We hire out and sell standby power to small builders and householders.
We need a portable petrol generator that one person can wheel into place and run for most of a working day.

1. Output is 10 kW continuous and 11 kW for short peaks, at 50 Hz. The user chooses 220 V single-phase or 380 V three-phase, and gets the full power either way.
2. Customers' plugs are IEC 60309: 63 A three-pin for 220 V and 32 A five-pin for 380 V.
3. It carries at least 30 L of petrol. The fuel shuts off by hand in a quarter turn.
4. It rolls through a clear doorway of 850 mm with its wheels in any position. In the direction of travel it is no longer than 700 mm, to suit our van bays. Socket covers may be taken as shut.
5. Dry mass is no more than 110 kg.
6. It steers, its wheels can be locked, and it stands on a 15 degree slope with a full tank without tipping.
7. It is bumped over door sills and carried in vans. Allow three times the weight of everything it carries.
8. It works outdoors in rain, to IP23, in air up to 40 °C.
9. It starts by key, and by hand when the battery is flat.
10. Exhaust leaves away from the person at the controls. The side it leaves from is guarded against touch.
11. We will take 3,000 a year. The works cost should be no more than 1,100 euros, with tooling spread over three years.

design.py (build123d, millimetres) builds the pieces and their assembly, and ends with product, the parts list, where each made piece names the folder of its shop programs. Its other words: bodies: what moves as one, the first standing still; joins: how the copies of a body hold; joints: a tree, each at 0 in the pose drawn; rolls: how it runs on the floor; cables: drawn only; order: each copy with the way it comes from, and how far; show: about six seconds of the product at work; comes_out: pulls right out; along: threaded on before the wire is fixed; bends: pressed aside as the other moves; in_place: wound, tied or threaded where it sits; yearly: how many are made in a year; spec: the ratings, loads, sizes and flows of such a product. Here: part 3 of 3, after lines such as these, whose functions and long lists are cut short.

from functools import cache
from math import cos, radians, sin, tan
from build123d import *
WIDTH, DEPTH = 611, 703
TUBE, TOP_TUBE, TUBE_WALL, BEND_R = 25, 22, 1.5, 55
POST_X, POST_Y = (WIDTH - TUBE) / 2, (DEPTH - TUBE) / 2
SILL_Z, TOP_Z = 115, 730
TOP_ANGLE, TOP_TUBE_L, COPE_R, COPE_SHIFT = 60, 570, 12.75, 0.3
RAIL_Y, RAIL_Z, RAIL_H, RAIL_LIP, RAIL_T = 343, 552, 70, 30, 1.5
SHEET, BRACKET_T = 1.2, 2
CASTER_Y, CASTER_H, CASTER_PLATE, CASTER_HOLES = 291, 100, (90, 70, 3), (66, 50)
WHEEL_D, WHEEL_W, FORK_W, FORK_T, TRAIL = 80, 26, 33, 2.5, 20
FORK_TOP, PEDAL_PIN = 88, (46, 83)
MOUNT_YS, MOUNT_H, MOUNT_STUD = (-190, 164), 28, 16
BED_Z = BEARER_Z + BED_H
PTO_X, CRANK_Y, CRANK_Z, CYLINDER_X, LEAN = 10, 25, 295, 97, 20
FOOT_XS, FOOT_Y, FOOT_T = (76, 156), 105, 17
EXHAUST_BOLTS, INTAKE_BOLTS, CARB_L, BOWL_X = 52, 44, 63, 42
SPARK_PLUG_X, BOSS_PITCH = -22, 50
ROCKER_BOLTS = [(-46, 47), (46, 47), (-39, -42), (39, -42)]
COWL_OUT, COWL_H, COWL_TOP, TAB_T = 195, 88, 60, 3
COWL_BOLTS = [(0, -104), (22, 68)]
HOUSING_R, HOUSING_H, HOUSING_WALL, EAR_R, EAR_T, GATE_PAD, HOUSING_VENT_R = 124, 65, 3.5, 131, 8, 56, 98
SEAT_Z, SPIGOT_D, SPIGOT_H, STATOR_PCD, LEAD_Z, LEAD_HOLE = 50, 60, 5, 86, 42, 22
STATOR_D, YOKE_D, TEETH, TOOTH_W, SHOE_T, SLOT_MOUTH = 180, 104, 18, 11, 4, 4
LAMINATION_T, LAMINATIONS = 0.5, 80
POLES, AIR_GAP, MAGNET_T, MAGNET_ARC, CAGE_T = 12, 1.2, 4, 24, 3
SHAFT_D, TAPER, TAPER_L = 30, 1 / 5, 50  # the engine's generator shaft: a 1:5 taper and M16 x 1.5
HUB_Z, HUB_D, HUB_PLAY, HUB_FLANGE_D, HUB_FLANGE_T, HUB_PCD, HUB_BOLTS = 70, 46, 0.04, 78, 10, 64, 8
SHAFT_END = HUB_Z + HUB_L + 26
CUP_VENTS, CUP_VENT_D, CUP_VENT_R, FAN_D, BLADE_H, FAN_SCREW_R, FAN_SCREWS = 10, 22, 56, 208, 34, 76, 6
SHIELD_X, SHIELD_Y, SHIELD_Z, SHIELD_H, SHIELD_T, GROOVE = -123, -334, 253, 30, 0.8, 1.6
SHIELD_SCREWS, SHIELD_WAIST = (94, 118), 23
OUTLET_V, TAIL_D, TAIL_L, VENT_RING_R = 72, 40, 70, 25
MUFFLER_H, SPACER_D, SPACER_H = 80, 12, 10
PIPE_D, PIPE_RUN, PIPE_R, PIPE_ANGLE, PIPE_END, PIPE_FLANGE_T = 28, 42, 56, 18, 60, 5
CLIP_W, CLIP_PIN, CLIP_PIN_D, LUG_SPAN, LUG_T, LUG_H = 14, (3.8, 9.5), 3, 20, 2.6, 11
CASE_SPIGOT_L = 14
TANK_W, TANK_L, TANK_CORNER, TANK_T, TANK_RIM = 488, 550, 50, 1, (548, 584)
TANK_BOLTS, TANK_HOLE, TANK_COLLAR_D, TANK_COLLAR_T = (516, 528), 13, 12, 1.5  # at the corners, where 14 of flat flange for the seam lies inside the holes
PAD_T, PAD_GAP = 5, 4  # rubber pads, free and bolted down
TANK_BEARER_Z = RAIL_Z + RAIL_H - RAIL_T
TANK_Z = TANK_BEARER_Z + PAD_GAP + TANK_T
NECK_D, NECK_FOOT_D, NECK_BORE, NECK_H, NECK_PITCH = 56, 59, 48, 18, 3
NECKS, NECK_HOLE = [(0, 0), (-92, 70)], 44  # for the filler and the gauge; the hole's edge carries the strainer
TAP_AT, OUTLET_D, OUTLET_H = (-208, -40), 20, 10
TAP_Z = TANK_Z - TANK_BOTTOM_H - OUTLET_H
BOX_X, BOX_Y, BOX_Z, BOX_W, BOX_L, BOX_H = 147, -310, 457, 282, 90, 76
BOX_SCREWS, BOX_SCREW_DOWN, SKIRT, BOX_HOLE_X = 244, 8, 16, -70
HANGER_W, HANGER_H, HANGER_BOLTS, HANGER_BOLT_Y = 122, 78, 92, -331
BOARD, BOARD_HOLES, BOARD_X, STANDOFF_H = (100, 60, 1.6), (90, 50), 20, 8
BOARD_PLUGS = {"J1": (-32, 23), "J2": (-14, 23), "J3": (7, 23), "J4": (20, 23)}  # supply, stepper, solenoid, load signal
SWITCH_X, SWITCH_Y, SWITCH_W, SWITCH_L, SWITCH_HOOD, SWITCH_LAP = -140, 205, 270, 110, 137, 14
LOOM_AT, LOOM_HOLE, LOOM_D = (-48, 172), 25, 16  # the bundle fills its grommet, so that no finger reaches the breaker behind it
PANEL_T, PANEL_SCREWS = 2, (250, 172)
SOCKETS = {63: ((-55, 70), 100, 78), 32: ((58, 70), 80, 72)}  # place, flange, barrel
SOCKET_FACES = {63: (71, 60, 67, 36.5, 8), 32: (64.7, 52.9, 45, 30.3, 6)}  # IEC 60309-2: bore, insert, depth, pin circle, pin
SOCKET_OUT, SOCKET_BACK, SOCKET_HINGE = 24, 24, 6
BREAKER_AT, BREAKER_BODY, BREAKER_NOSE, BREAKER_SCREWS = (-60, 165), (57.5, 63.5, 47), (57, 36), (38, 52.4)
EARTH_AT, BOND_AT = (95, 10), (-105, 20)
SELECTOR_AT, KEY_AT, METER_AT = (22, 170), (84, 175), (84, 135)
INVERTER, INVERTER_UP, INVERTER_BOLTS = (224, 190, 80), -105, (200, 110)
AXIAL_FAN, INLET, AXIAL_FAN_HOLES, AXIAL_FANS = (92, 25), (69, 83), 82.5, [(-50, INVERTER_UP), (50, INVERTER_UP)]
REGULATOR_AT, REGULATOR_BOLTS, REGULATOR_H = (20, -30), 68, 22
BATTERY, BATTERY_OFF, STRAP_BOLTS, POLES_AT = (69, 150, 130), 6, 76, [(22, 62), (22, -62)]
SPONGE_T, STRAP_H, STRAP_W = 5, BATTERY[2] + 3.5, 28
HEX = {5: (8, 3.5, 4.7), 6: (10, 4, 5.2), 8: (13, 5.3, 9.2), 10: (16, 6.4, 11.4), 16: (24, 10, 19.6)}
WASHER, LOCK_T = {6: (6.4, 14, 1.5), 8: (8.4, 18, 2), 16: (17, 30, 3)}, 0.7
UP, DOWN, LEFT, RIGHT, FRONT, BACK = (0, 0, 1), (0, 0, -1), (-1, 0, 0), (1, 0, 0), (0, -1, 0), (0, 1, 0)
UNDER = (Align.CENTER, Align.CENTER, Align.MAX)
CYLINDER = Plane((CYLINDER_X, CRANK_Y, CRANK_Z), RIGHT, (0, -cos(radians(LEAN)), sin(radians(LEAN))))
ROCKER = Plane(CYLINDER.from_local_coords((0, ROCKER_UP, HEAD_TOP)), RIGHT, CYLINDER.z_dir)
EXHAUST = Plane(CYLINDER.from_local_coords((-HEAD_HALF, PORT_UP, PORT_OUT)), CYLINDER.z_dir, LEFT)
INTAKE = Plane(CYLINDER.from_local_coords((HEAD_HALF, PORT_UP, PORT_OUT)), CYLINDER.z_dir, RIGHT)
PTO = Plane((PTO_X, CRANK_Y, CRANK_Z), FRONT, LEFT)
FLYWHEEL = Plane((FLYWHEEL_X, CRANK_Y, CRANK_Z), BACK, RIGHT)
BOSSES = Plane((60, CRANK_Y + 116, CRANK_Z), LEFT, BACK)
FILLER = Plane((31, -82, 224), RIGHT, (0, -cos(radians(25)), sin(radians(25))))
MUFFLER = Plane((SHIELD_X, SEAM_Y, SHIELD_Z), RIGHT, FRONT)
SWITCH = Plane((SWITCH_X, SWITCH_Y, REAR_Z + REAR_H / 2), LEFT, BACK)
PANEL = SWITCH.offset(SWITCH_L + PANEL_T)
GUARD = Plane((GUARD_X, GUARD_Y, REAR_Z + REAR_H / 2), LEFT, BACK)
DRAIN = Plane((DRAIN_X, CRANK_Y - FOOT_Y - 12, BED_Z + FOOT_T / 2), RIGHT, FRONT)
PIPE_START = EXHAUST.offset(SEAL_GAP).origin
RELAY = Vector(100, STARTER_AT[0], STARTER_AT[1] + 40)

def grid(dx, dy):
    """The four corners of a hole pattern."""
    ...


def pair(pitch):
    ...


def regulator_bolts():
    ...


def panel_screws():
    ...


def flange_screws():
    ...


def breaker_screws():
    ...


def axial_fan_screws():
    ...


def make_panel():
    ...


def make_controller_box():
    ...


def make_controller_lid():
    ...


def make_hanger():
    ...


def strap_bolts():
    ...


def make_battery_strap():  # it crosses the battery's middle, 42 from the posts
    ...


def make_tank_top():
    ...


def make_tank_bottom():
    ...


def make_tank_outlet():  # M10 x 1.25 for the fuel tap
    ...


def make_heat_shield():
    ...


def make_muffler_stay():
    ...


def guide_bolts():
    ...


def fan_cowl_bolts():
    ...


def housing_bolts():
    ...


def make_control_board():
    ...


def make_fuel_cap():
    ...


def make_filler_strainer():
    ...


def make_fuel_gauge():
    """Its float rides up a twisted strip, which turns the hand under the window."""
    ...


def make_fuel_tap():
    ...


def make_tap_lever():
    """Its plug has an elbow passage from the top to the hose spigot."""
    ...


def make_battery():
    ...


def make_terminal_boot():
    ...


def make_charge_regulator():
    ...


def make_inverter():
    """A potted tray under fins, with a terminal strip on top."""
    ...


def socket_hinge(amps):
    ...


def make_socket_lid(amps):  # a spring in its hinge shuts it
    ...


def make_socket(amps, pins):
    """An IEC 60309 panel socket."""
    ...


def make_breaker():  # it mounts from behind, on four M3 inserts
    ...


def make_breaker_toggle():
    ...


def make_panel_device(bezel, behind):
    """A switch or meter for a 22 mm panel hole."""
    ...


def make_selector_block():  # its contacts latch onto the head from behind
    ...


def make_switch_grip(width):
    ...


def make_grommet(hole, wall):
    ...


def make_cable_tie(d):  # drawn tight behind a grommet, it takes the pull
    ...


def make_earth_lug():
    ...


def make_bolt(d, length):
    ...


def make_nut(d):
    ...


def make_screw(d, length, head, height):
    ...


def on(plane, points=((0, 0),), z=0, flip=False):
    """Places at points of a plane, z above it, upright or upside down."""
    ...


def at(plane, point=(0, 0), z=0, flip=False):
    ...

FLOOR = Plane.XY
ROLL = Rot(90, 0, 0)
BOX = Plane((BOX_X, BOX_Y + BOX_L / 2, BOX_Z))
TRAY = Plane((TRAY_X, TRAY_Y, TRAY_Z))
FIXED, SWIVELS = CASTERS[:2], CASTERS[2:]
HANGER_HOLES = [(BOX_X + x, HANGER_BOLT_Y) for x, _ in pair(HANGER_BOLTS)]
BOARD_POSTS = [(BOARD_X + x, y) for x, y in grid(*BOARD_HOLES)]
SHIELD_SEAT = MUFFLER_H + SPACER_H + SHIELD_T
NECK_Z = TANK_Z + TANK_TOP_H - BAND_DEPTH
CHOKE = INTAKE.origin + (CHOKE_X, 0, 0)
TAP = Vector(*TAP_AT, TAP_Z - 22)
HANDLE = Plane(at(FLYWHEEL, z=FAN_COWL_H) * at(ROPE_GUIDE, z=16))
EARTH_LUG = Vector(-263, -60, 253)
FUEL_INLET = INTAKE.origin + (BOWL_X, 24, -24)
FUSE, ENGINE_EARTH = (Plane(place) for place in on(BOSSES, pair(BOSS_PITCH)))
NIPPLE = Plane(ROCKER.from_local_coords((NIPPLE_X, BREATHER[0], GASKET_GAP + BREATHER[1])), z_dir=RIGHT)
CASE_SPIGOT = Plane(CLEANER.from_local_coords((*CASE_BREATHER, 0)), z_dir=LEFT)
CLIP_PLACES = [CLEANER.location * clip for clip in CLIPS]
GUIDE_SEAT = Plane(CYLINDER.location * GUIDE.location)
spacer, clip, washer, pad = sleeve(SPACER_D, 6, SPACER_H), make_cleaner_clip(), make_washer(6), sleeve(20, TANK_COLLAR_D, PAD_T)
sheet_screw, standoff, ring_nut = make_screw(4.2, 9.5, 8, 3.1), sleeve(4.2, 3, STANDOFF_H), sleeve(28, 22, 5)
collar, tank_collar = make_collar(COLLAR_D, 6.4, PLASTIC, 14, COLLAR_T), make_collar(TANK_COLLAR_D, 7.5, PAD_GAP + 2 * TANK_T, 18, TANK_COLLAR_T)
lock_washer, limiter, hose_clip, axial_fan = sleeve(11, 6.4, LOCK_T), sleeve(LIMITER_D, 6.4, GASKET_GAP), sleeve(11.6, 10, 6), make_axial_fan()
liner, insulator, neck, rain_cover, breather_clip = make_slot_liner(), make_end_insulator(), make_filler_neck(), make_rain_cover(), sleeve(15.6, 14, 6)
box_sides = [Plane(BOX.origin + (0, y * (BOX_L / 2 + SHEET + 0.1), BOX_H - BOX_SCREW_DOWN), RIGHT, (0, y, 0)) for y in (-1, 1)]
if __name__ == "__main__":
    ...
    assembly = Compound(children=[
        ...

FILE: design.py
        Pos(0, CRANK_Y - FOOT_Y, BED_Z + FOOT_T) * make_muffler_stay(),  # Muffler stay-1
        at(MUFFLER, z=SHIELD_SEAT + GROOVE - SHIELD_H) * make_heat_shield(),  # Heat shield-1
        *[p * washer for p in on(MUFFLER, grid(*SHIELD_SCREWS), SHIELD_SEAT)],  # Shield washer
        *[p * make_bolt(6, 10) for p in on(MUFFLER, grid(*SHIELD_SCREWS), SHIELD_SEAT + WASHER[6][2])],  # Shield bolt

        Pos(0, 0, TANK_Z) * make_tank_top(),  # Tank top-1
        at(FLOOR, z=TANK_Z, flip=True) * make_tank_bottom(),  # Tank bottom-1

        *[p * neck for p in on(FLOOR, NECKS, NECK_Z)],  # Filler neck
        Pos(*NECKS[0], NECK_Z) * make_filler_strainer(),  # Filler strainer-1

        Pos(*NECKS[0], NECK_Z + NECK_H - 11) * make_fuel_cap(),  # Fuel cap-1

        Pos(*NECKS[1], NECK_Z + NECK_H - 11) * make_fuel_gauge(),  # Fuel gauge-1
        at(FLOOR, TAP_AT, TAP_Z + OUTLET_H, True) * make_tank_outlet(),  # Tank outlet-1
        Pos(*TAP_AT, TAP_Z) * make_fuel_tap(),  # Fuel tap-1
        Pos(TAP) * make_tap_lever(),  # Tap lever-1
        *[p * hose_clip for p in (Plane(TAP + (18, 0, 0), z_dir=RIGHT), Plane(FUEL_INLET + (0, 2, 0), z_dir=BACK))],  # Hose clip
        *[p * pad for p in on(FLOOR, grid(*TANK_BOLTS), TANK_BEARER_Z + (PAD_GAP - PAD_T) / 2)],  # Tank pad
        *[p * tank_collar for p in on(FLOOR, grid(*TANK_BOLTS), TANK_Z + TANK_T)],  # Tank collar
        *[p * make_bolt(6, 16) for p in on(FLOOR, grid(*TANK_BOLTS), TANK_Z + TANK_T + TANK_COLLAR_T)],  # Tank bolt

        BOX * make_controller_box(),  # Controller box-1
        Pos(BOX_X, HANGER_BOLT_Y, RAIL_Z) * make_hanger(),  # Hanger-1
        *[p * make_bolt(6, 12) for p in on(FLOOR, HANGER_HOLES, RAIL_Z - BRACKET_T, True)],  # Hanger bolt
        *[p * standoff for p in on(BOX, BOARD_POSTS)],  # Standoff
        at(BOX, (BOARD_X, 0), STANDOFF_H) * make_control_board(),  # Control board-1
        *[p * make_screw(3, 6, 5.6, 2.4) for p in on(BOX, BOARD_POSTS, STANDOFF_H + BOARD[2])],  # Board screw
        at(BOX, (BOX_HOLE_X, 10), SHEET / 2) * make_grommet(LEAD_HOLE, SHEET),  # Controller grommet-1
        at(BOX, (BOX_HOLE_X, 10), SHEET + 2) * make_cable_tie(12),  # Controller tie-1
        at(BOX, z=BOX_H + 2 * SHEET) * make_controller_lid(),  # Controller lid-1
        *[p * sheet_screw for side in box_sides for p in on(side, pair(BOX_SCREWS))],  # Lid screw

        at(SWITCH, LOOM_AT, SHEET / 2) * make_grommet(LOOM_HOLE, SHEET),  # Loom grommet-1
        at(SWITCH, LOOM_AT, SHEET + 2) * make_cable_tie(LOOM_D),  # Loom tie-1
        at(SWITCH, (0, INVERTER_UP), SHEET) * make_inverter(),  # Inverter-1
        *[p * make_bolt(6, 12) for p in on(SWITCH, [(u, v + INVERTER_UP) for u, v in grid(*INVERTER_BOLTS)], 0, True)],  # Inverter bolt
        PANEL * make_panel(),  # Panel-1
        *[p * sheet_screw for p in on(PANEL, panel_screws())],  # Panel screw
        *[p * axial_fan for p in on(PANEL, AXIAL_FANS, -PANEL_T)],  # Inverter fan
        *[p * rain_cover for p in on(PANEL, AXIAL_FANS)],  # Rain cover
        *[p * make_screw(4.8, 16, 9.1, 4) for p in on(PANEL, axial_fan_screws(), 2)],  # Inverter fan screw
        at(PANEL, SOCKETS[63][0]) * make_socket(63, 3),  # Socket 220 V-1
        at(PANEL, SOCKETS[32][0]) * make_socket(32, 5),  # Socket 380 V-1
        at(PANEL, SOCKETS[63][0]) * make_socket_lid(63),  # Socket lid 220 V-1
        at(PANEL, SOCKETS[32][0]) * make_socket_lid(32),  # Socket lid 380 V-1
        at(PANEL, BREAKER_AT) * make_breaker(),  # Breaker-1
        at(PANEL, BREAKER_AT, -3) * Rot(-25, 0, 0) * make_breaker_toggle(),  # Breaker toggle-1
        *[p * make_screw(4.2, 13, 8, 3.1) for p in on(PANEL, flange_screws(), 4)],  # Socket screw
        *[p * make_screw(3, 6, 5.6, 2.4) for p in on(PANEL, breaker_screws())],  # Breaker screw
        at(PANEL, SELECTOR_AT) * make_panel_device(48, 22),  # Selector-1
        at(PANEL, SELECTOR_AT, -14) * make_selector_block(),  # Selector block-1
        at(PANEL, SELECTOR_AT, 6) * make_switch_grip(40),  # Selector knob-1
        at(PANEL, KEY_AT) * make_panel_device(30, 45),  # Key switch-1
        at(PANEL, KEY_AT, 6) * make_switch_grip(22),  # Ignition key-1
        at(PANEL, METER_AT) * make_panel_device(30, 45),  # Volt lamp-1
        *[p * ring_nut for p in on(PANEL, (SELECTOR_AT, KEY_AT, METER_AT), -PANEL_T, True)],  # Ring nut
        *[p * make_bolt(6, 20) for p in (at(PANEL, EARTH_AT, -PANEL_T, True), at(SWITCH, BOND_AT, 0, True))],  # Earth stud
        *[p * lock_washer for p in (at(PANEL, EARTH_AT), at(SWITCH, BOND_AT, SHEET), ENGINE_EARTH)],  # Lock washer
        *[p * make_nut(6) for p in (at(PANEL, EARTH_AT, LOCK_T), at(SWITCH, BOND_AT, SHEET + LOCK_T))],  # Earth nut
        Pos(EARTH_LUG) * ROLL * make_earth_lug(),  # Earth lug-1

        at(TRAY, (BATTERY_OFF, 0), BRACKET_T) * make_battery(),  # Battery-1
        at(TRAY, (BATTERY_OFF + POLES_AT[0][0], POLES_AT[0][1]), BRACKET_T + BATTERY[2]) * make_terminal_boot(),  # Terminal boot-1
        at(TRAY, (BATTERY_OFF, 0), BRACKET_T + STRAP_H) * make_battery_strap(),  # Battery strap-1
        at(TRAY, (BATTERY_OFF, 0), BRACKET_T + STRAP_H) * Box(60, 20, SPONGE_T, align=UNDER),  # Strap sponge-1
        *[p * make_bolt(6, 150) for p in on(TRAY, strap_bolts(), BRACKET_T + STRAP_H + RAIL_T)],  # Strap bolt
        at(GUARD, REGULATOR_AT, flip=True) * make_charge_regulator(),  # Charge regulator-1
        *[p * make_bolt(6, 12) for p in on(GUARD, regulator_bolts(), -4, True)],  # Regulator bolt
    ])


def copies(name, count, first=1):
    return [f"{name}-{k}" for k in range(first, first + count)]


def made(name, material, finish):
    return {name: {"folder": name.lower().replace(" ", "_"), "material": material, "finish": finish}}


def bought(name, what, finish=None, material=None, grams=None, **more):
    return {name: {"bought": what, **{k: v for k, v in dict(finish=finish, material=material, grams=grams, **more).items() if v}}}


def thread(plane, point, d, pitch, depth, male=False):
    """A thread that runs from a point of the plane down to that depth."""
    return {"male": male, "d": d, "pitch": pitch, "from": plane.from_local_coords((*point, 0)), "to": plane.from_local_coords((*point, -depth))}


def put(names, way, travel=40, **more):
    return {"put": [names] if isinstance(names, str) else names, "from": way, "travel": travel, **more}


def steer(names, *path):
    return {"put": [names] if isinstance(names, str) else names, "path": path}


def tied(name):
    return {"put": [name], "in_place": "tied"}


def first(*names):
    return {"put": list(names)}


def group(name, *steps):
    return {"group": name, "steps": list(steps)}


def hinge(name, base, place, axis, **more):
    return {"name": name, "type": "hinge", "on": base, "moves": name, "at": place, "axis": axis, **more}


def cable(d, finish, *points, end="frame"):
    """A cable or hose through these points."""
    p = [Vector(point) for point in points]
    ways = [(p[min(k + 1, len(p) - 1)] - p[max(k - 1, 0)]).normalized() for k in range(len(p))]
    return {"d": d, "finish": finish, "through": [["frame" if k < len(p) - 1 else end, p[k], ways[k]] for k in range(len(p))]}


STEEL, DRAWN, CORE_STEEL, NYLON = "mild steel S235", "steel DC01", "electrical steel M400-50A", "PA6-GF30"
BLACK, BLUE, SOOT = "#101012 paint", "#1414b8 paint", "#24221f paint"
ENGINE = "long block of a 94 x 76 mm OHV petrol engine, 13 kW, with taper shaft, flywheel, ignition, charge coil and 12 V starter with relay"
CARBURETTOR = "float carburettor 26 mm with insulator, gaskets, 12 V throttle stepper and fuel solenoid"
FIXED_CASTER, SWIVEL_CASTER = "fixed caster 80 mm with brake, 70 kg", "swivel caster 80 mm with brake, 70 kg"
BREAKER, SELECTOR, KEY_SWITCH = "panel circuit breaker 3-pole 400 V 20 A", "3-pole changeover cam switch 400 V 25 A with auxiliary contact", "key switch off-run-start 12 V 20 A"
SOCKET_220, SOCKET_380 = "IEC 60309 panel socket 2P+E 230 V 63 A with spring lid", "IEC 60309 panel socket 3P+N+E 400 V 32 A with spring lid"
RECOIL, FUEL_TAP = "recoil starter with 1.2 m of rope", "fuel tap M10x1.25 with strainer and seal"
ENGINE_THREADS = [
    *[thread(PTO, p, 8, 1.25, 20) for p in housing_bolts()], *[thread(ROCKER, p, 6, 1, 16) for p in ROCKER_BOLTS],
    *[thread(CYLINDER.offset(COWL_OUT), p, 6, 1, 14) for p in COWL_BOLTS], *[thread(FLYWHEEL, p, 6, 1, 14) for p in fan_cowl_bolts()],
    *[thread(EXHAUST, p, 8, 1.25, 18) for p in pair(EXHAUST_BOLTS)], *[thread(INTAKE, p, 6, 1, 18) for p in pair(INTAKE_BOLTS)],
    *[thread(BOSSES, p, 6, 1, 12) for p in pair(BOSS_PITCH)], *[thread(GUIDE_SEAT, p, 6, 1, 14) for p in guide_bolts()],
    thread(FILLER, (0, 0), 18, 1.5, 20), thread(DRAIN, (0, 0), 10, 1.25, 14)]
DEVICE_THREAD = [thread(FLOOR, (0, 0), 22, 1, 12, True)]
OUT = CYLINDER.z_dir
in_box, in_alternator = SWITCH.from_local_coords, PTO.from_local_coords
PLUG = {name: BOX.from_local_coords((BOARD_X + x, y, STANDOFF_H + BOARD[2] + 5)) for name, (x, y) in BOARD_PLUGS.items()}
DROP = [BOX.from_local_coords((BOX_HOLE_X, 10, z)) for z in (28, 9, -7)]
LOOM = [Vector(-50, 70, 462), Vector(-66, 145, 500), *[in_box((*LOOM_AT, z)) for z in (-14, 3, 20)]]
POLE = [TRAY.from_local_coords((BATTERY_OFF + x, y, BRACKET_T + BATTERY[2] + 10)) for x, y in POLES_AT]
FACE = SWITCH_L + PANEL_T
CHARGE_COIL, REGULATOR = Vector(168, 129, 285), GUARD.from_local_coords((REGULATOR_AT[0], REGULATOR_AT[1] - 22, -7))


def shifted(points, dx, dy=0, dz=0):
    return [p + (dx, dy, dz) for p in points]


def in_box_cable(d, finish, *points):
    return cable(d, f"{finish} plastic", *map(in_box, points))


def socket_terminal(amps, du, dv):
    (u, v), depth = SOCKETS[amps][0], SOCKET_FACES[amps][2]
    return u + du, v + dv, FACE + SOCKET_OUT - SOCKET_BACK - depth


BREAKER_BACK, EARTH_HEAD = SWITCH_L - BREAKER_BODY[2], ENGINE_EARTH.offset(LOCK_T + HEX[6][1]).origin
CABLES = [
    # Fuel hose, breather hose, starter rope
    cable(10, "black rubber", TAP + (16, 0, 0), TAP + (60, 0, 0), (-20, -40, 535), (150, -70, 520), (196, -118, 440), FUEL_INLET + (0, 36, 20), FUEL_INLET + (0, 18, 0), FUEL_INLET),
    cable(14, "black rubber", NIPPLE.offset(8).origin, NIPPLE.offset(23).origin, (184, -260, 379), CASE_SPIGOT.offset(CASE_SPIGOT_L + 2).origin, CASE_SPIGOT.offset(1).origin),
    cable(4, "black", HANDLE.offset(-10).origin, HANDLE.offset(-5).origin, end="rope"),
    # Three phases from the stator to the inverter, in a sleeve; the green lead is a phase, not an earth
    *[cable(4, finish, in_alternator((4.5 * k, 62, SEAT_Z - 14)), in_alternator((4.5 * k, 92, LEAD_Z - 6)), in_alternator((4.5 * k, 112, LEAD_Z)),
            in_alternator((4.5 * k, HOUSING_R + 4, LEAD_Z)), *shifted(LOOM, 0, 0, 4.5 * k), in_box((-60 + 10 * k, 100, 14)), in_box((-60 + 10 * k, 0, 30)))
      for k, finish in ((1, "red plastic"), (0, "green plastic"), (-1, "yellow plastic"))],
    cable(20, "black plastic", in_alternator((0, HOUSING_R + 4, LEAD_Z)), *LOOM[:2]),
    # The inverter's three legs, rated 19 A each, pass the breaker, which backs up its own cut-out; the winding floats, so one earth fault passes no current.
    # The selector joins them for 220 V or leads them apart for 380 V, and tells the inverter which
    in_box_cable(10, "black", (-30, 0, 30), (-20, 110, 25), (-60, 145, 40), (-60, 148, BREAKER_BACK)),
    in_box_cable(10, "black", (-50, 183, BREAKER_BACK), (-30, 190, 45), (0, 180, 55)),
    in_box_cable(6, "brown", (10, 148, 60), (-15, 125, 40), (-40, 90, 32), socket_terminal(63, 10, 10)),
    in_box_cable(10, "brown", (30, 148, 60), (45, 118, 52), (58, 84, 52), socket_terminal(32, 0, 10)),
    in_box_cable(3, "black", (*SELECTOR_AT, 38), (25, 110, 22), (25, 0, 30)),
    # Neutral returns directly; the lamp hangs on one leg, on 2.5 mm2 leads that the breaker protects
    in_box_cable(6, "blue", (0, 0, 30), (-30, 30, 34), (-62, 70, 34), socket_terminal(63, -10, 10)),
    in_box_cable(4, "blue", (10, 0, 30), (40, 45, 48), socket_terminal(32, -12, -4)),
    in_box_cable(4, "brown", (-70, 183, BREAKER_BACK), (-40, 203, 32), (50, 202, 28), (66, 150, 45), (METER_AT[0] - 4, METER_AT[1], FACE - 45)),
    in_box_cable(4, "blue", socket_terminal(32, -12, -4), (55, 78, 54), (75, 110, 52), (METER_AT[0] + 4, METER_AT[1], FACE - 45)),
    # Earths: sockets and frame to the panel's stud; inverter case, engine and the free lead for an earth rod to the frame's stud
    *[in_box_cable(5, "yellow-green", start, (u, 20, 38), (*EARTH_AT, SWITCH_L - 4))
      for start, u in ((socket_terminal(63, 0, -18), -30), (socket_terminal(32, 0, -15), 75), ((*BOND_AT, 16), -20))],
    in_box_cable(5, "yellow-green", (*BOND_AT, 16), (-90, 16, 30), (-78, 0, 30)),
    cable(5, "yellow-green plastic", EARTH_HEAD, (25, 178, 300), (-15, 172, 345), in_box((*BOND_AT, -4))),
    cable(5, "black plastic", in_box((*BOND_AT, -4)), (-70, 182, 352), (-160, 160, 350), (-215, 50, 345), (-218, -50, 315), (-228, -62, 262), EARTH_LUG + (19, 0, 0)),
    # 12 V: the inverter feeds its fans; the battery feeds the starter relay and, through the fuse, the key switch
    *[in_box_cable(2, finish, (u + du, 0, 34), (u + du, 8, 70), (u + du, -15, 96), (u + du, INVERTER_UP + AXIAL_FAN[0] / 2, 98))
      for u in (-18, 52) for du, finish in ((0, "red"), (4, "black"))],
    cable(7, "red plastic", POLE[0], POLE[0] + (8, 30, 45), (-100, 170, 370), (20, 150, 405), RELAY),
    cable(7, "black plastic", POLE[1], POLE[1] + (-14, 30, 25), (-205, 135, 325), (-150, 172, 300), (-20, 178, 292), EARTH_HEAD),
    cable(3, "red plastic", RELAY + (0, 8, 0), (88, 170, 395), (100, 180, 340), (115, 160, 285), FUSE.from_local_coords((-15, -21, 7))),
    cable(3, "red plastic", FUSE.from_local_coords((15, -21, 7)), (52, 175, 280), (15, 185, 400), *shifted(LOOM[1:], 4, 0, 4.5), in_box((KEY_AT[0], 188, 24)), in_box((KEY_AT[0], KEY_AT[1] + 5, FACE - 45))),
    # The flywheel's coil charges the battery through the regulator and the fuse
    *[cable(3, "yellow plastic", CHARGE_COIL + (0, 0, d), (165, 175, 272 + d), (140 + d, 285, 262), REGULATOR + (12 + d, 0, -14), REGULATOR + (12 + d, 0, 0)) for d in (0, 4)],
    cable(3, "red plastic", REGULATOR, REGULATOR + (0, 0, -16), (95, 270, 252), (62, 185, 262), FUSE.from_local_coords((15, -21, 7))),
    cable(3, "black plastic", REGULATOR + (-12, 0, 0), REGULATOR + (-12, 0, -16), (75, 270, 256), (38, 185, 282), EARTH_HEAD),
    # The key switch works the relay, earths the ignition at off, and feeds the controller, which returns through the engine
    cable(6, "black plastic", RELAY + (5, 0, 8), (40, 140, 440), *shifted(LOOM[1:], -5), in_box((*KEY_AT, 20)), in_box((*KEY_AT, FACE - 45))),
    cable(3, "#8a1a14 plastic", PLUG["J1"], *shifted(DROP, 4), (108, -170, 450), (60, 20, 470), *shifted(LOOM[1:], 4.5, 0, 1), in_box((KEY_AT[0], 160, 26)), in_box((KEY_AT[0], KEY_AT[1] - 5, FACE - 45))),
    cable(3, "black plastic", PLUG["J1"] + (2.5, 0, 0), *shifted(DROP, -4), (42, -175, 448), (45, -20, 435), (35, 110, 410), (38, 160, 330), EARTH_HEAD),
    # Multi-core leads from the controller to the stepper, the solenoid and the inverter's signal port
    cable(4, "#8a1a14 plastic", PLUG["J2"], *shifted(DROP, 0, 4), (165, -235, 446), (186, -205, 410), INTAKE.origin + (33, 0, 36)),
    cable(4, "black plastic", PLUG["J3"], *shifted(DROP, 0, -4), (160, -200, 444), (187, -146, 400), (187, -160, 250), (194, -186, 226), INTAKE.origin + (BOWL_X, 0, -113)),
    cable(4, "black plastic", PLUG["J4"], *shifted(DROP, 0), (36, -165, 452), (20, 40, 470), *shifted(LOOM[1:], 4, 0, -3), in_box((-10, 100, 12)), in_box((-10, 0, 30))),
]
ROTOR = ["Crankshaft-1", "Key-1", "Rotor hub-1", "Rotor cup-1", "Rotor washer-1", "Rotor nut-1", "Fan-1", "Magnet cage-1",
         *copies("Magnet", POLES), *copies("Hub bolt", HUB_BOLTS), *copies("Fan screw", FAN_SCREWS)]

product = {
    "name": "Open-frame 10 kW petrol inverter generator",
    "yearly": 3000,

    "pieces": {k: v for piece in [
        *[made(name, STEEL, BLACK) for name in ("Hoop", "Top tube", "Side rail", "Tank bearer", "Cross member", "Tray stand", "Battery tray", "Battery strap",
                                                 "Engine bearer", "Engine bed", "Cleaner stay", "Hanger")],
        *[made(name, DRAWN, BLACK) for name in ("Guard", "Switch box", "Box roof", "Box floor", "Panel", "Controller box", "Controller lid", "Air guide")],
        *[made(name, DRAWN, BLUE) for name in ("Tank top", "Tank bottom")],
        *[made(name, STEEL, BLUE) for name in ("Filler neck", "Tank outlet")],
        made("Rotor hub", STEEL, "zinc steel"),
        *[made(name, DRAWN, SOOT) for name in ("Muffler front", "Muffler rear", "Baffle")],
        *[made(name, STEEL, SOOT) for name in ("Exhaust pipe", "Exhaust flange", "Tail pipe", "Muffler stay")],
        *[made(name, DRAWN, "zinc steel") for name in ("Heat shield", "Breather plate")],
        made("Rotor cup", DRAWN, "zinc steel"),
        made("Lamination", CORE_STEEL, "steel"),  # its coat insulates each sheet from the next
        made("Alternator housing", "aluminium A380", "#3c3c3e paint"),
        made("Rocker cover", "aluminium A380", "aluminium"),
        made("Rocker gasket", "rubber FKM", "black rubber"),
        *[made(name, NYLON, "#16181c plastic") for name in ("Cylinder cowl", "Fan cowl", "Alternator cover", "Fan", "Magnet cage", "End insulator")],
        *[made(name, "PP", "#121214 plastic") for name in ("Cleaner case", "Cleaner lid")],
        made("Foam", "foam", "grey foam"),
        made("Control board", "FR4", "green"),

        bought("Engine", ENGINE, "#55534f paint", "aluminium", 24000, threads=ENGINE_THREADS),
        bought("Crankshaft", ENGINE, "steel", "steel", 9000, threads=[thread(FLOOR.offset(SHAFT_END), (0, 0), 16, 1.5, SHAFT_END - HUB_Z - TAPER_L, True)]),
        bought("Oil plug", "oil filler plug M18x1.5 with seal", "#e07a18 plastic", NYLON, 12, threads=[thread(FLOOR, (0, 0), 18, 1.5, 14, True)]),
        bought("Drain plug", "oil drain plug M10x1.25 with sealing washer, 10 across flats", "zinc steel", "steel", 12, threads=[thread(FLOOR, (0, 0), 10, 1.25, 12, True)]),
        bought("Breather valve", "umbrella check valve 20 mm", "black rubber", "rubber FKM", 0.5),
        bought("Breather nipple", "press-in hose nipple 10 mm", "zinc steel", "steel", 5),
        bought("Breather clip", "spring band clip for 14 mm hose", "zinc steel", "spring steel", 2),
        bought("Recoil starter", RECOIL, BLACK, "steel", 800), bought("Recoil handle", RECOIL, "black plastic", "PP", 30),
        bought("Carburettor", CARBURETTOR, "aluminium", "aluminium", 550), bought("Choke lever", CARBURETTOR, "#cfcf8a paint", "steel", 15),
        bought("Choke knob", "push-on rubber knob for a 5 mm lever", "#d04a50 plastic", "rubber NBR", 1),
        bought("Inlet cap", "push-on blanking cap 16 mm", "#f0343a plastic", "rubber NBR", 3),
        bought("Solenoid plug", "2-pole plug with boot", "#1c5a40 plastic", "PA6", 8),
        bought("Cleaner clip", "hinged spring clip 14 x 0.8 with finger tab, for air cleaners", "zinc steel", "spring steel", 7, flexible=True),
        bought("Hose clip", "spring band clip for 10 mm hose", "zinc steel", "spring steel", 1),
        *[bought(f"{name} tie", "nylon cable tie 4.8 mm", "black plastic", "PA6", 1) for name in ("Stator", "Controller", "Loom")],
        bought("Intake collar", "flanged steel collar 6.4 x 9 x 2.5", "zinc steel", "steel", 2),
        bought("Cowl collar", "flanged steel collar 6.4 x 9 x 3", "zinc steel", "steel", 2),
        bought("Cover collar", "flanged steel collar 5.3 x 7.5 x 3", "zinc steel", "steel", 1),
        bought("Tank collar", "flanged steel collar 7.5 x 12 x 6", "zinc steel", "steel", 6),
        bought("Gasket stop", "ISO 7092 small washer M6", "zinc steel", "steel", 1),
        *[bought(f"{name} washer", f"DIN 6796 conical spring washer M{d}", "zinc steel", "spring steel", 2) for name, d in (("Shield", 6), ("Exhaust", 8))],
        bought("Lock washer", "DIN 6798 A6 serrated lock washer", "zinc steel", "spring steel", 0.4),
        bought("Weld nut", "round projection weld nut M6 x 10", SOOT, "mild steel S235", 7, threads=[thread(FLOOR.offset(SPACER_H), (0, 0), 6, 1, SPACER_H)]),
        bought("Exhaust gasket", "beaded two-layer steel exhaust gasket 25 mm", "steel", "stainless spring steel 301", 5, flexible=True),
        bought("Winding", "enamelled copper wire 1.6 mm, class H, varnished", "copper", "copper", 1810),
        bought("Slot liner", "aramid slot paper 0.3 x 40 mm, class H", "#e6dcc0 paint", "aramid paper", 1),
        bought("Magnet", "NdFeB arc magnet N38SH, 38 x 40 x 4", "nickel", "NdFeB", 46),
        bought("Key", "DIN 6885 A parallel key 6x6x20", "steel", "steel", 5),
        bought("Rubber mount", "rubber mount 40 x 28 with two M8 studs", "black rubber", "rubber NR", 110,
               threads=[thread(FLOOR.offset(z), (0, 0), 8, 1.25, MOUNT_STUD, True) for z in (0, MOUNT_H + MOUNT_STUD)]),
        bought("Fixed caster", FIXED_CASTER, "zinc steel", "steel", 250), bought("Fixed wheel", FIXED_CASTER, "black rubber", "rubber", 160),
        bought("Fixed pedal", FIXED_CASTER, "zinc steel", "steel", 40),
        bought("Swivel plate", SWIVEL_CASTER, "zinc steel", "steel", 170), bought("Swivel fork", SWIVEL_CASTER, "zinc steel", "steel", 170),
        bought("Swivel wheel", SWIVEL_CASTER, "black rubber", "rubber", 160), bought("Brake pedal", SWIVEL_CASTER, "zinc steel", "steel", 40),
        bought("Fuel cap", "vented fuel cap M56x3 with seal", "black plastic", "PA6", 60, threads=[thread(FLOOR.offset(11), (0, 0), NECK_D, NECK_PITCH, 11)]),
        bought("Fuel gauge", "screw-on float fuel gauge M56x3, 150 mm, with seal", "black plastic", "PA6", 70, threads=[thread(FLOOR.offset(11), (0, 0), NECK_D, NECK_PITCH, 11)]),
        bought("Filler strainer", "filler strainer basket 44 mm with full mark", "white plastic", "PA6", 12),
        bought("Fuel tap", FUEL_TAP, "zinc", "zinc", 70, threads=[thread(FLOOR.offset(9), (0, 0), 10, 1.25, 9, True)]),
        bought("Tap lever", FUEL_TAP, "zinc", "zinc", 10),
        bought("Tank pad", "rubber washer 12 x 20 x 5", "black rubber", "rubber NBR", 1.5),
        *[bought(f"{name} grommet", f"rubber grommet {d} mm", "black rubber", "rubber EPDM", 4) for name, d in (("Stator", LEAD_HOLE), ("Controller", LEAD_HOLE), ("Loom", LOOM_HOLE))],
        bought("Inverter", "potted four-leg inverter module, 470 V in at full load and up to 650 V unloaded, 220 V / 380 V 10 kW out, with overload cut-out, 12 V fan port and 5 V signal port", "aluminium", "aluminium", 5500,
               threads=[thread(FLOOR.offset(14), p, 6, 1, 14) for p in grid(*INVERTER_BOLTS)]),
        bought("Inverter fan", "axial fan 92 x 92 x 25, 12 V 7 W, 130 m3/h", "black plastic", "PBT", 110),
        bought("Rain cover", "louvred rain cover for a 92 mm fan", "black plastic", "ASA", 25),
        bought("Socket 220 V", SOCKET_220, "#2050b0 plastic", "PA6", 400), bought("Socket lid 220 V", SOCKET_220, "#2050b0 plastic", "PA6", 24),
        bought("Socket 380 V", SOCKET_380, "#c0281e plastic", "PA6", 200), bought("Socket lid 380 V", SOCKET_380, "#c0281e plastic", "PA6", 20),
        bought("Breaker", BREAKER, "black plastic", "PA6", 330, threads=[thread(FLOOR.offset(-PANEL_T), p, 3, 0.5, 6) for p in grid(*BREAKER_SCREWS)]),
        bought("Breaker toggle", BREAKER, "black plastic", "PA6", 8),
        bought("Selector", SELECTOR, "black plastic", "PA6", 30, threads=DEVICE_THREAD), bought("Selector knob", SELECTOR, "black plastic", "PA6", 10),
        bought("Selector block", SELECTOR, "grey plastic", "PA6", 150),
        bought("Key switch", KEY_SWITCH, "chrome", "zinc", 70, threads=DEVICE_THREAD), bought("Ignition key", KEY_SWITCH, "black plastic", "PA6", 8),
        bought("Volt lamp", "LED voltmeter lamp 22 mm, 230 V 1 W", "#30c050 plastic", "PC", 25, threads=DEVICE_THREAD),
        bought("Ring nut", "ring nut M22x1", "black plastic", "PA6", 2, threads=[thread(FLOOR.offset(5), (0, 0), 22, 1, 5)]),
        bought("Earth lug", "insulated ring terminal M5", "black plastic", "copper", 3),
        bought("Battery", "AGM starter battery 12 V 10 Ah, 210 A, 150 x 69 x 130", "black plastic", "PP", 3900),
        bought("Terminal boot", "push-on insulating boot for a 12 mm battery post", "#c0281e plastic", "rubber EPDM", 4),
        bought("Charge regulator", "potted rectifier-regulator 12 V 3 A, 14.4 V out", "aluminium", "aluminium", 110),
        bought("Fuse holder", "sealed holder with a 10 A blade fuse, 12 V", "black plastic", "PA6", 15),
        bought("Strap sponge", "self-adhesive EPDM sponge 20 x 60 x 5", "black foam", "foam", 2),
        # Screws in tapped holes and clinch nuts that have no spring washer go in with thread-locking compound, which is left out
        *[bought(name, size) for size, names in {
            "ISO4017 M5x12": ["Cover bolt"], "ISO4017 M6x10": ["Shield bolt", "Holder bolt", "Earth bolt"],
            "ISO4017 M6x12": ["Guide bolt", "Hanger bolt", "Inverter bolt", "Regulator bolt", "Stay bolt"], "ISO4017 M6x16": ["Tank bolt", "Cowl bolt", "Fan cowl bolt", "Hub bolt"],
            "ISO4017 M6x20": ["Rocker bolt", "Earth stud"], "ISO4017 M6x55": ["Stator bolt"], "ISO4017 M6x80": ["Intake bolt"], "ISO4017 M6x150": ["Strap bolt"],
            "RIVET 3x20": ["Clip rivet"], "RIVET 5x40": ["Stack rivet"], "TAPPING 3.5x9.5": ["Plate screw"],
            "ISO4017 M8x20": ["Caster bolt", "Housing bolt", "Exhaust bolt"], "ISO4017 M10x40": ["Foot bolt"],
            "ISO4032 M6": ["Earth nut"], "ISO7040 M8": ["Caster nut", "Lower mount nut", "Upper mount nut"], "ISO7040 M10": ["Foot nut"],
            "ISO10511 M16x1.5": ["Rotor nut"], "ISO7089 M16": ["Rotor washer"],
            "CLINCH M6": ["Tank nut", "Hanger nut", "Tray nut", "Stay nut", "Guard nut"], "STANDOFF M3x8": ["Standoff"], "ISO7045 M3x6": ["Board screw", "Breaker screw"], "ISO7045 M4x8": ["Fan screw"],
            "TAPPING 4.2x9.5": ["Lid screw", "Panel screw"], "TAPPING 4.2x13": ["Socket screw"], "TAPPING 4.8x16": ["Recoil screw", "Inverter fan screw"]}.items() for name in names],
    ] for k, v in piece.items()},
    "bodies": {
        "frame": ["Hoop-1"], "crank": ROTOR, "tap": ["Tap lever-1"], "choke": ["Choke lever-1", "Choke knob-1"], "rope": ["Recoil handle-1"],
        "key": ["Ignition key-1"], "selector": ["Selector knob-1"], "breaker": ["Breaker toggle-1"],
        "lid 220 V": ["Socket lid 220 V-1"], "lid 380 V": ["Socket lid 380 V-1"],
        **{f"{body} {k}": [f"{name}-{k}"] for k in (1, 2) for body, name in (
            ("fixed wheel", "Fixed wheel"), ("fixed brake", "Fixed pedal"), ("swivel", "Swivel fork"), ("swivel wheel", "Swivel wheel"), ("brake", "Brake pedal"), ("clip", "Cleaner clip"))}},
    "joins": [
        # MIG fillet and butt welds; the weld nuts are projection welded
        ["Hoop-1", "Hoop-2", "weld"],
        *[[f"{name}-{k}", f"Hoop-{k}", "weld"] for name in ("Top tube", "Side rail") for k in (1, 2)],
        *[[f"{a}-{i}", f"{b}-{k}", "weld"] for a, b in (("Tank bearer", "Side rail"), ("Cross member", "Hoop")) for i in (1, 2) for k in (1, 2)],
        *[[a, "Hoop-2", "weld"] for a in ("Guard-1", "Box floor-1")], *[[a, "Side rail-2", "weld"] for a in ("Guard-1", "Box roof-1")],
        *[[name, "Switch box-1", "weld"] for name in ("Box roof-1", "Box floor-1")],  # spot welded along all three laps
        ["Tray stand-1", "Cross member-1", "weld"], ["Battery tray-1", "Tray stand-1", "weld"], ["Hanger-1", "Controller box-1", "weld"],
        *[["Engine bed-1", name, "weld"] for name in (*copies("Engine bearer", 2), "Cleaner stay-1")],
        *[[name, "Muffler rear-1", "weld"] for name in ("Exhaust pipe-1", "Muffler stay-1", "Baffle-1")], ["Exhaust flange-1", "Exhaust pipe-1", "weld"],
        *[[name, "Muffler front-1", "weld"] for name in ("Baffle-1", "Tail pipe-1", *copies("Weld nut", 4))],
        ["Tank top-1", "Tank bottom-1", "weld"], *[[name, "Tank top-1", "solder"] for name in copies("Filler neck", 2)], ["Tank outlet-1", "Tank bottom-1", "solder"],
        ["Filler strainer-1", "Tank top-1", "rests"], ["Breather nipple-1", "Rocker cover-1", "press"], ["Terminal boot-1", "Battery-1", "press"],
        *[[name, "Guard-1", "press"] for name in copies("Guard nut", 2)],
        *[[f"Tank nut-{k}", f"Tank bearer-{2 if k < 3 else 1}", "press"] for k in (1, 2, 3, 4)],
        *[[name, "Side rail-1", "press"] for name in copies("Hanger nut", 2)], *[[name, "Battery tray-1", "press"] for name in copies("Tray nut", 2)],
        *[[name, "Controller box-1", "press"] for name in copies("Standoff", 4)], ["Stay nut-1", "Cleaner stay-1", "press"],
        *[[name, "Rotor cup-1", "glue"] for name in ("Magnet cage-1", *copies("Magnet", POLES))], ["Strap sponge-1", "Battery strap-1", "glue"],
        ["Choke knob-1", "Choke lever-1", "press"], ["Inlet cap-1", "Carburettor-1", "press"],
        ["Solenoid plug-1", "Carburettor-1", "press"],  # the connector has its own latch
    ],
    "joints": [
        hinge("crank", "frame", PTO.origin, LEFT),  # anticlockwise as seen from the power take-off
        hinge("tap", "frame", TAP, RIGHT, range=[0, 90], holds_by=["Tap lever-1", "Fuel tap-1"]),
        hinge("choke", "frame", CHOKE, UP, range=[-60, 0], holds_by=["Choke lever-1", "Carburettor-1"]),
        {"name": "rope", "type": "slide", "on": "frame", "moves": "rope", "at": HANDLE.origin, "axis": HANDLE.z_dir, "range": [0, 1200], "comes_out": True},
        # The key stays at off (-40) and run (0), but springs back from start (40)
        hinge("key", "frame", at(PANEL, KEY_AT).position, BACK, range=[-40, 40], holds_by=["Ignition key-1", "Key switch-1"]),
        hinge("selector", "frame", at(PANEL, SELECTOR_AT).position, BACK, range=[0, 90], holds_by=["Selector knob-1", "Selector-1"]),
        hinge("breaker", "frame", at(PANEL, BREAKER_AT, -3).position, LEFT, range=[0, 50], holds_by=["Breaker toggle-1", "Breaker-1"]),
        *[hinge(f"lid {volts} V", "frame", (at(PANEL, SOCKETS[amps][0]) * Pos(socket_hinge(amps))).position, RIGHT, range=[0, 100], holds_by="hand")
          for volts, amps in ((220, 63), (380, 32))],
        *[hinge(f"clip {k}", "frame", (place * Pos(0, *CLIP_PIN)).position, -Plane(place).x_dir, range=[0, end], holds_by=[f"Cleaner clip-{k}", "Cleaner lid-1"])
          for k, place, end in zip((1, 2), CLIP_PLACES, (188, 104))],
        *[hinge(f"fixed wheel {k}", "frame", (x, y, WHEEL_D / 2), BACK) for k, (x, y) in enumerate(FIXED, 1)],
        *[hinge(f"fixed brake {k}", "frame", (x + TRAIL - PEDAL_PIN[0], y, PEDAL_PIN[1]), FRONT, range=[0, 25], holds_by=[f"Fixed pedal-{k}", f"Fixed caster-{k}"])
          for k, (x, y) in enumerate(FIXED, 1)],
        *[joint for k, (x, y) in enumerate(SWIVELS, 1) for joint in (
            hinge(f"swivel {k}", "frame", (x, y, CASTER_H), UP),
            hinge(f"swivel wheel {k}", f"swivel {k}", (x + TRAIL, y, WHEEL_D / 2), BACK),
            hinge(f"brake {k}", f"swivel {k}", (x + PEDAL_PIN[0], y, PEDAL_PIN[1]), BACK, range=[0, 25], holds_by=[f"Brake pedal-{k}", f"Swivel fork-{k}"]))],
    ],
    "bends": [[clip, "Cleaner lid-1"] for clip in copies("Cleaner clip", 2)],
    "rolls": {"along": RIGHT, "wheels": [[f"{name.lower()} {k}", f"{name}-{k}"] for name in ("Fixed wheel", "Swivel wheel") for k in (1, 2)]},
    "cables": CABLES,
    "spec": {"size": [WIDTH, DEPTH, None], "grams": 95000, "volts": 220, "watts": 10000, "ip": 23,
             "loads": [{"joint": "crank", "newton_metres": 35}],
             "hot": {"Exhaust pipe-1": 450, "Muffler rear-1": 350, "Muffler front-1": 300},
             "flows": [{"of": "petrol", "bar": 0.03, "in": (0, 0, NECK_Z), "out": TAP + (23, 0, 0), "open": {"tap": 0}, "shut": {"tap": 90}, "bore": 4},
                       {"of": "exhaust gas", "bar": 0.1, "in": PIPE_START - (3, 0, 0), "out": MUFFLER.from_local_coords((0, OUTLET_V, SHIELD_SEAT - 1)), "bore": 25}]},
    # Frame, cradle, muffler, tank and controller box are coated once they are welded.
    "order": [
        group("front rail", first("Side rail-1"), steer(copies("Hanger nut", 2), (0, 0, 8), (0, 40, 0))),
        *[group(f"bearer {k}", first(f"Tank bearer-{k}"), put(copies("Tank nut", 2, 5 - 2 * k), DOWN)) for k in (1, 2)],
        group("tray", first("Battery tray-1"), put(copies("Tray nut", 2), DOWN), put("Tray stand-1", DOWN)),
        group("guard", first("Guard-1"), put(copies("Guard nut", 2), BACK)),
        group("switch box", first("Switch box-1"), put("Box roof-1", UP), put("Box floor-1", DOWN)),
        group("rear half", first("Hoop-2"), put("Top tube-2", FRONT, 320, turn={"at": (0, POST_Y - BEND_R, TOP_Z - BEND_R), "axis": RIGHT, "angle": 90 - TOP_ANGLE}),
              put("Side rail-2", BACK), put("@guard", FRONT), put("@switch box", FRONT)),
        first("Hoop-1"), put("Top tube-1", BACK, 320, turn={"at": (0, BEND_R - POST_Y, TOP_Z - BEND_R), "axis": LEFT, "angle": 90 - TOP_ANGLE}),
        put("@front rail", FRONT, 60), put("@bearer 1", BACK), put("@bearer 2", BACK), put(copies("Cross member", 2), BACK), put("@rear half", BACK, 400), put("@tray", UP),
        *[put([f"Fixed caster-{k}", f"Fixed wheel-{k}", f"Fixed pedal-{k}"], DOWN) for k in (1, 2)],
        *[put([f"{name}-{k}" for name in ("Swivel plate", "Swivel fork", "Swivel wheel", "Brake pedal")], DOWN) for k in (1, 2)],
        put(copies("Caster bolt", 16), DOWN, 26), *[steer([f"Caster nut-{k + 1}" for k in range(16) if k % 4 // 2 == side], (0, 0, 15), (x, 0, 0)) for side, x in enumerate((-40, 40))],
        put(copies("Rubber mount", 4), UP), put(copies("Lower mount nut", 4), DOWN),
        put("Loom grommet-1", FRONT), tied("Loom tie-1"), put("Inverter-1", BACK, 160), put(copies("Inverter bolt", 4), FRONT, 20), put("Earth stud-2", FRONT), put("Lock washer-2", BACK), put("Earth nut-2", BACK),
        put("Charge regulator-1", FRONT), put(copies("Regulator bolt", 2), FRONT),
        # The laminations are riveted into a pack on a mandrel, before it is wound
        group("stator", first("Lamination-1"), *[put(name, LEFT, 5) for name in copies("Lamination", LAMINATIONS - 1, 2)], put(copies("Stack rivet", 3), LEFT, 50),
              put(copies("Slot liner", TEETH), LEFT, 50), put("End insulator-1", RIGHT), put("End insulator-2", LEFT), {"put": ["Winding-1"], "in_place": "wound"}),
        # The rotor is balanced to G6.3 on a taper arbor, by drilling the cup's bottom; the shop has no such machine
        group("rotor", first("Rotor cup-1"), put("Rotor hub-1", LEFT, 80), put(copies("Hub bolt", HUB_BOLTS), RIGHT, 90), put("Magnet cage-1", RIGHT, 60), put(copies("Magnet", POLES), RIGHT, 60)),
        group("breather", first("Breather plate-1"), put("Breather valve-1", OUT, 10)),
        group("rocker cover", first("Rocker cover-1"), put("Breather nipple-1", RIGHT), put("@breather", -OUT), put(copies("Plate screw", 2), -OUT)),
        group("power unit", first("Engine bed-1"), put(copies("Engine bearer", 2), DOWN), put("Cleaner stay-1", UP), put("Stay nut-1", LEFT),
              put(["Engine-1", "Crankshaft-1"], UP),
              steer(copies("Foot bolt", 2, 3), (0, 0, 40.5), (0, 70, 0)), put(copies("Foot nut", 2, 3), DOWN), put("Oil plug-1", FILLER.z_dir), put("Drain plug-1", FRONT), put("Key-1", FRONT, 20),
              put(["Fuse holder-1", "Lock washer-3"], BACK), put(["Holder bolt-1", "Earth bolt-1"], BACK),
              put("Alternator housing-1", LEFT, 150), put(copies("Housing bolt", 4), LEFT, 90), put("Stator grommet-1", UP), put("@stator", LEFT, 120),
              put(copies("Stator bolt", 3), LEFT, 70), tied("Stator tie-1"), put("@rotor", LEFT, 110), put("Rotor washer-1", LEFT), put("Rotor nut-1", LEFT), put("Fan-1", LEFT),
              put(copies("Fan screw", FAN_SCREWS), LEFT), put("Alternator cover-1", LEFT, 100), put(copies("Cover collar", 4), LEFT), put(copies("Cover bolt", 4), LEFT),
              put("Air guide-1", CYLINDER.y_dir, 160), put(copies("Guide bolt", 2), CYLINDER.y_dir),
              put("Cylinder cowl-1", OUT, 100), put(copies("Cowl collar", 2), OUT), put(copies("Cowl bolt", 2), OUT), put("Rocker gasket-1", OUT), put(copies("Gasket stop", 4), OUT),
              put("@rocker cover", OUT), put(copies("Rocker bolt", 4), OUT),
              put("Fan cowl-1", RIGHT, 80), put(copies("Cowl collar", 3, 3), RIGHT), put(copies("Fan cowl bolt", 3), RIGHT),
              put(["Recoil starter-1", "Recoil handle-1"], RIGHT), put(copies("Recoil screw", 3), RIGHT)),
        steer("@power unit", (0, 0, 36), (600, 0, 0)), put(copies("Upper mount nut", 4), UP, 20),
        group("front shell", first("Muffler front-1"), put("Tail pipe-1", FRONT, 80), put(copies("Weld nut", 4), FRONT)),
        group("muffler", first("Muffler rear-1"), put("Exhaust pipe-1", (cos(radians(PIPE_ANGLE)), 0, sin(radians(PIPE_ANGLE))), 80), put("Exhaust flange-1", RIGHT),
              put("Muffler stay-1", BACK), put("Baffle-1", FRONT), put("@front shell", FRONT)),
        put("Exhaust gasket-1", LEFT), steer("@muffler", (-24, 0, 0), (0, -330, 0)), *[steer(copies(name, 2), (-42, 0, 0), (0, 0, 100)) for name in ("Exhaust washer", "Exhaust bolt")],
        put(copies("Foot bolt", 2), UP, 41), steer(copies("Foot nut", 2), (0, 0, -30), (-60, 0, 0), (0, 0, -100)),
        put("Heat shield-1", FRONT, 60), put(copies("Shield washer", 4), FRONT), put(copies("Shield bolt", 4), FRONT),
        put(["Carburettor-1", "Choke lever-1"], RIGHT, 170), put("Choke knob-1", RIGHT), put("Inlet cap-1", FRONT), put("Solenoid plug-1", DOWN, 20),
        group("cleaner", first("Cleaner case-1"), put("Cleaner clip-1", UP), put("Cleaner clip-2", DOWN), put(copies("Clip rivet", 2), FRONT)),
        put("@cleaner", RIGHT, 110), put(copies("Intake collar", 3), RIGHT), put([*copies("Intake bolt", 2), "Stay bolt-1"], RIGHT, 100),
        *[put(name, RIGHT, 70, aside={"Cleaner clip-1": (0, 0, 28), "Cleaner clip-2": (0, 0, -28)}) for name in ("Foam-1", "Cleaner lid-1")],
        steer("Breather clip-1", (20, 0, 0), (0, -120, 0)), steer("Breather clip-2", (-14, 0, 0), (0, -140, 0)),

        group("strap", first("Battery strap-1"), put("Strap sponge-1", DOWN)),
        steer("Battery-1", (0, 0, 20), (-160, 0, 0)), put("Terminal boot-1", UP), put("@strap", UP), put(copies("Strap bolt", 2), UP, 155),

        group("panel", first("Panel-1"), *[put([f"Socket {volts} V-1", f"Socket lid {volts} V-1"], BACK, 80) for volts in (220, 380)], put("Volt lamp-1", BACK, 70), put(["Breaker-1", "Breaker toggle-1"], FRONT),
              put(["Selector-1", "Selector knob-1"], BACK, 80), put(["Key switch-1", "Ignition key-1"], BACK, 60), put(copies("Ring nut", 3), FRONT, 80),
              put("Selector block-1", FRONT), put([*copies("Socket screw", 8), *copies("Breaker screw", 4)], BACK), put("Earth stud-1", FRONT), put("Lock washer-1", BACK), put("Earth nut-1", BACK),
              put(copies("Inverter fan", 2), FRONT), put(copies("Rain cover", 2), BACK), put(copies("Inverter fan screw", 8), BACK)),
        put("@panel", BACK, 120), put(copies("Panel screw", 6), BACK, 16),
        group("controller", first("Controller box-1"), put("Hanger-1", FRONT), put(copies("Standoff", 4), DOWN), put("Controller grommet-1", DOWN), tied("Controller tie-1"),
              put("Control board-1", UP, 100), put(copies("Board screw", 4), UP, 100), put("Controller lid-1", UP), put(copies("Lid screw", 2), FRONT), put(copies("Lid screw", 2, 3), BACK)),
        steer("@controller", (0, 0, -4), (-14, 0, 0), (0, -140, 0)), put(copies("Hanger bolt", 2), DOWN),
        group("tank", first("Tank bottom-1"), put("Tank outlet-1", DOWN), put("Tank top-1", UP), put(copies("Filler neck", 2), UP)),
        put(copies("Tank pad", 4), UP), put("@tank", UP, 220), put(copies("Tank collar", 4), UP), put(copies("Tank bolt", 4), UP), put(["Fuel tap-1", "Tap lever-1"], DOWN),
        put("Hose clip-1", RIGHT, 15), steer("Hose clip-2", (0, 14, 0), (0, 0, 100), (200, 0, 0)), put("Filler strainer-1", UP, 100), put("Fuel cap-1", UP), put("Fuel gauge-1", UP, 180),
        put("Earth lug-1", LEFT),
    ],
    "show": [{"move": {"roll": -150}, "seconds": 1.2}, {"move": {"brake 1": 25, "brake 2": 25, "fixed brake 1": 25, "fixed brake 2": 25, "choke": -60, "selector": 90}, "seconds": 0.7},
             {"move": {"rope": 620, "crank": 600}, "seconds": 0.6}, {"move": {"rope": 0, "crank": 1800, "choke": 0, "breaker": 50}, "seconds": 0.8},
             {"light": True, "seconds": 0.3}, {"move": {"crank": 5400}, "seconds": 2.4, "steady": True}],
}
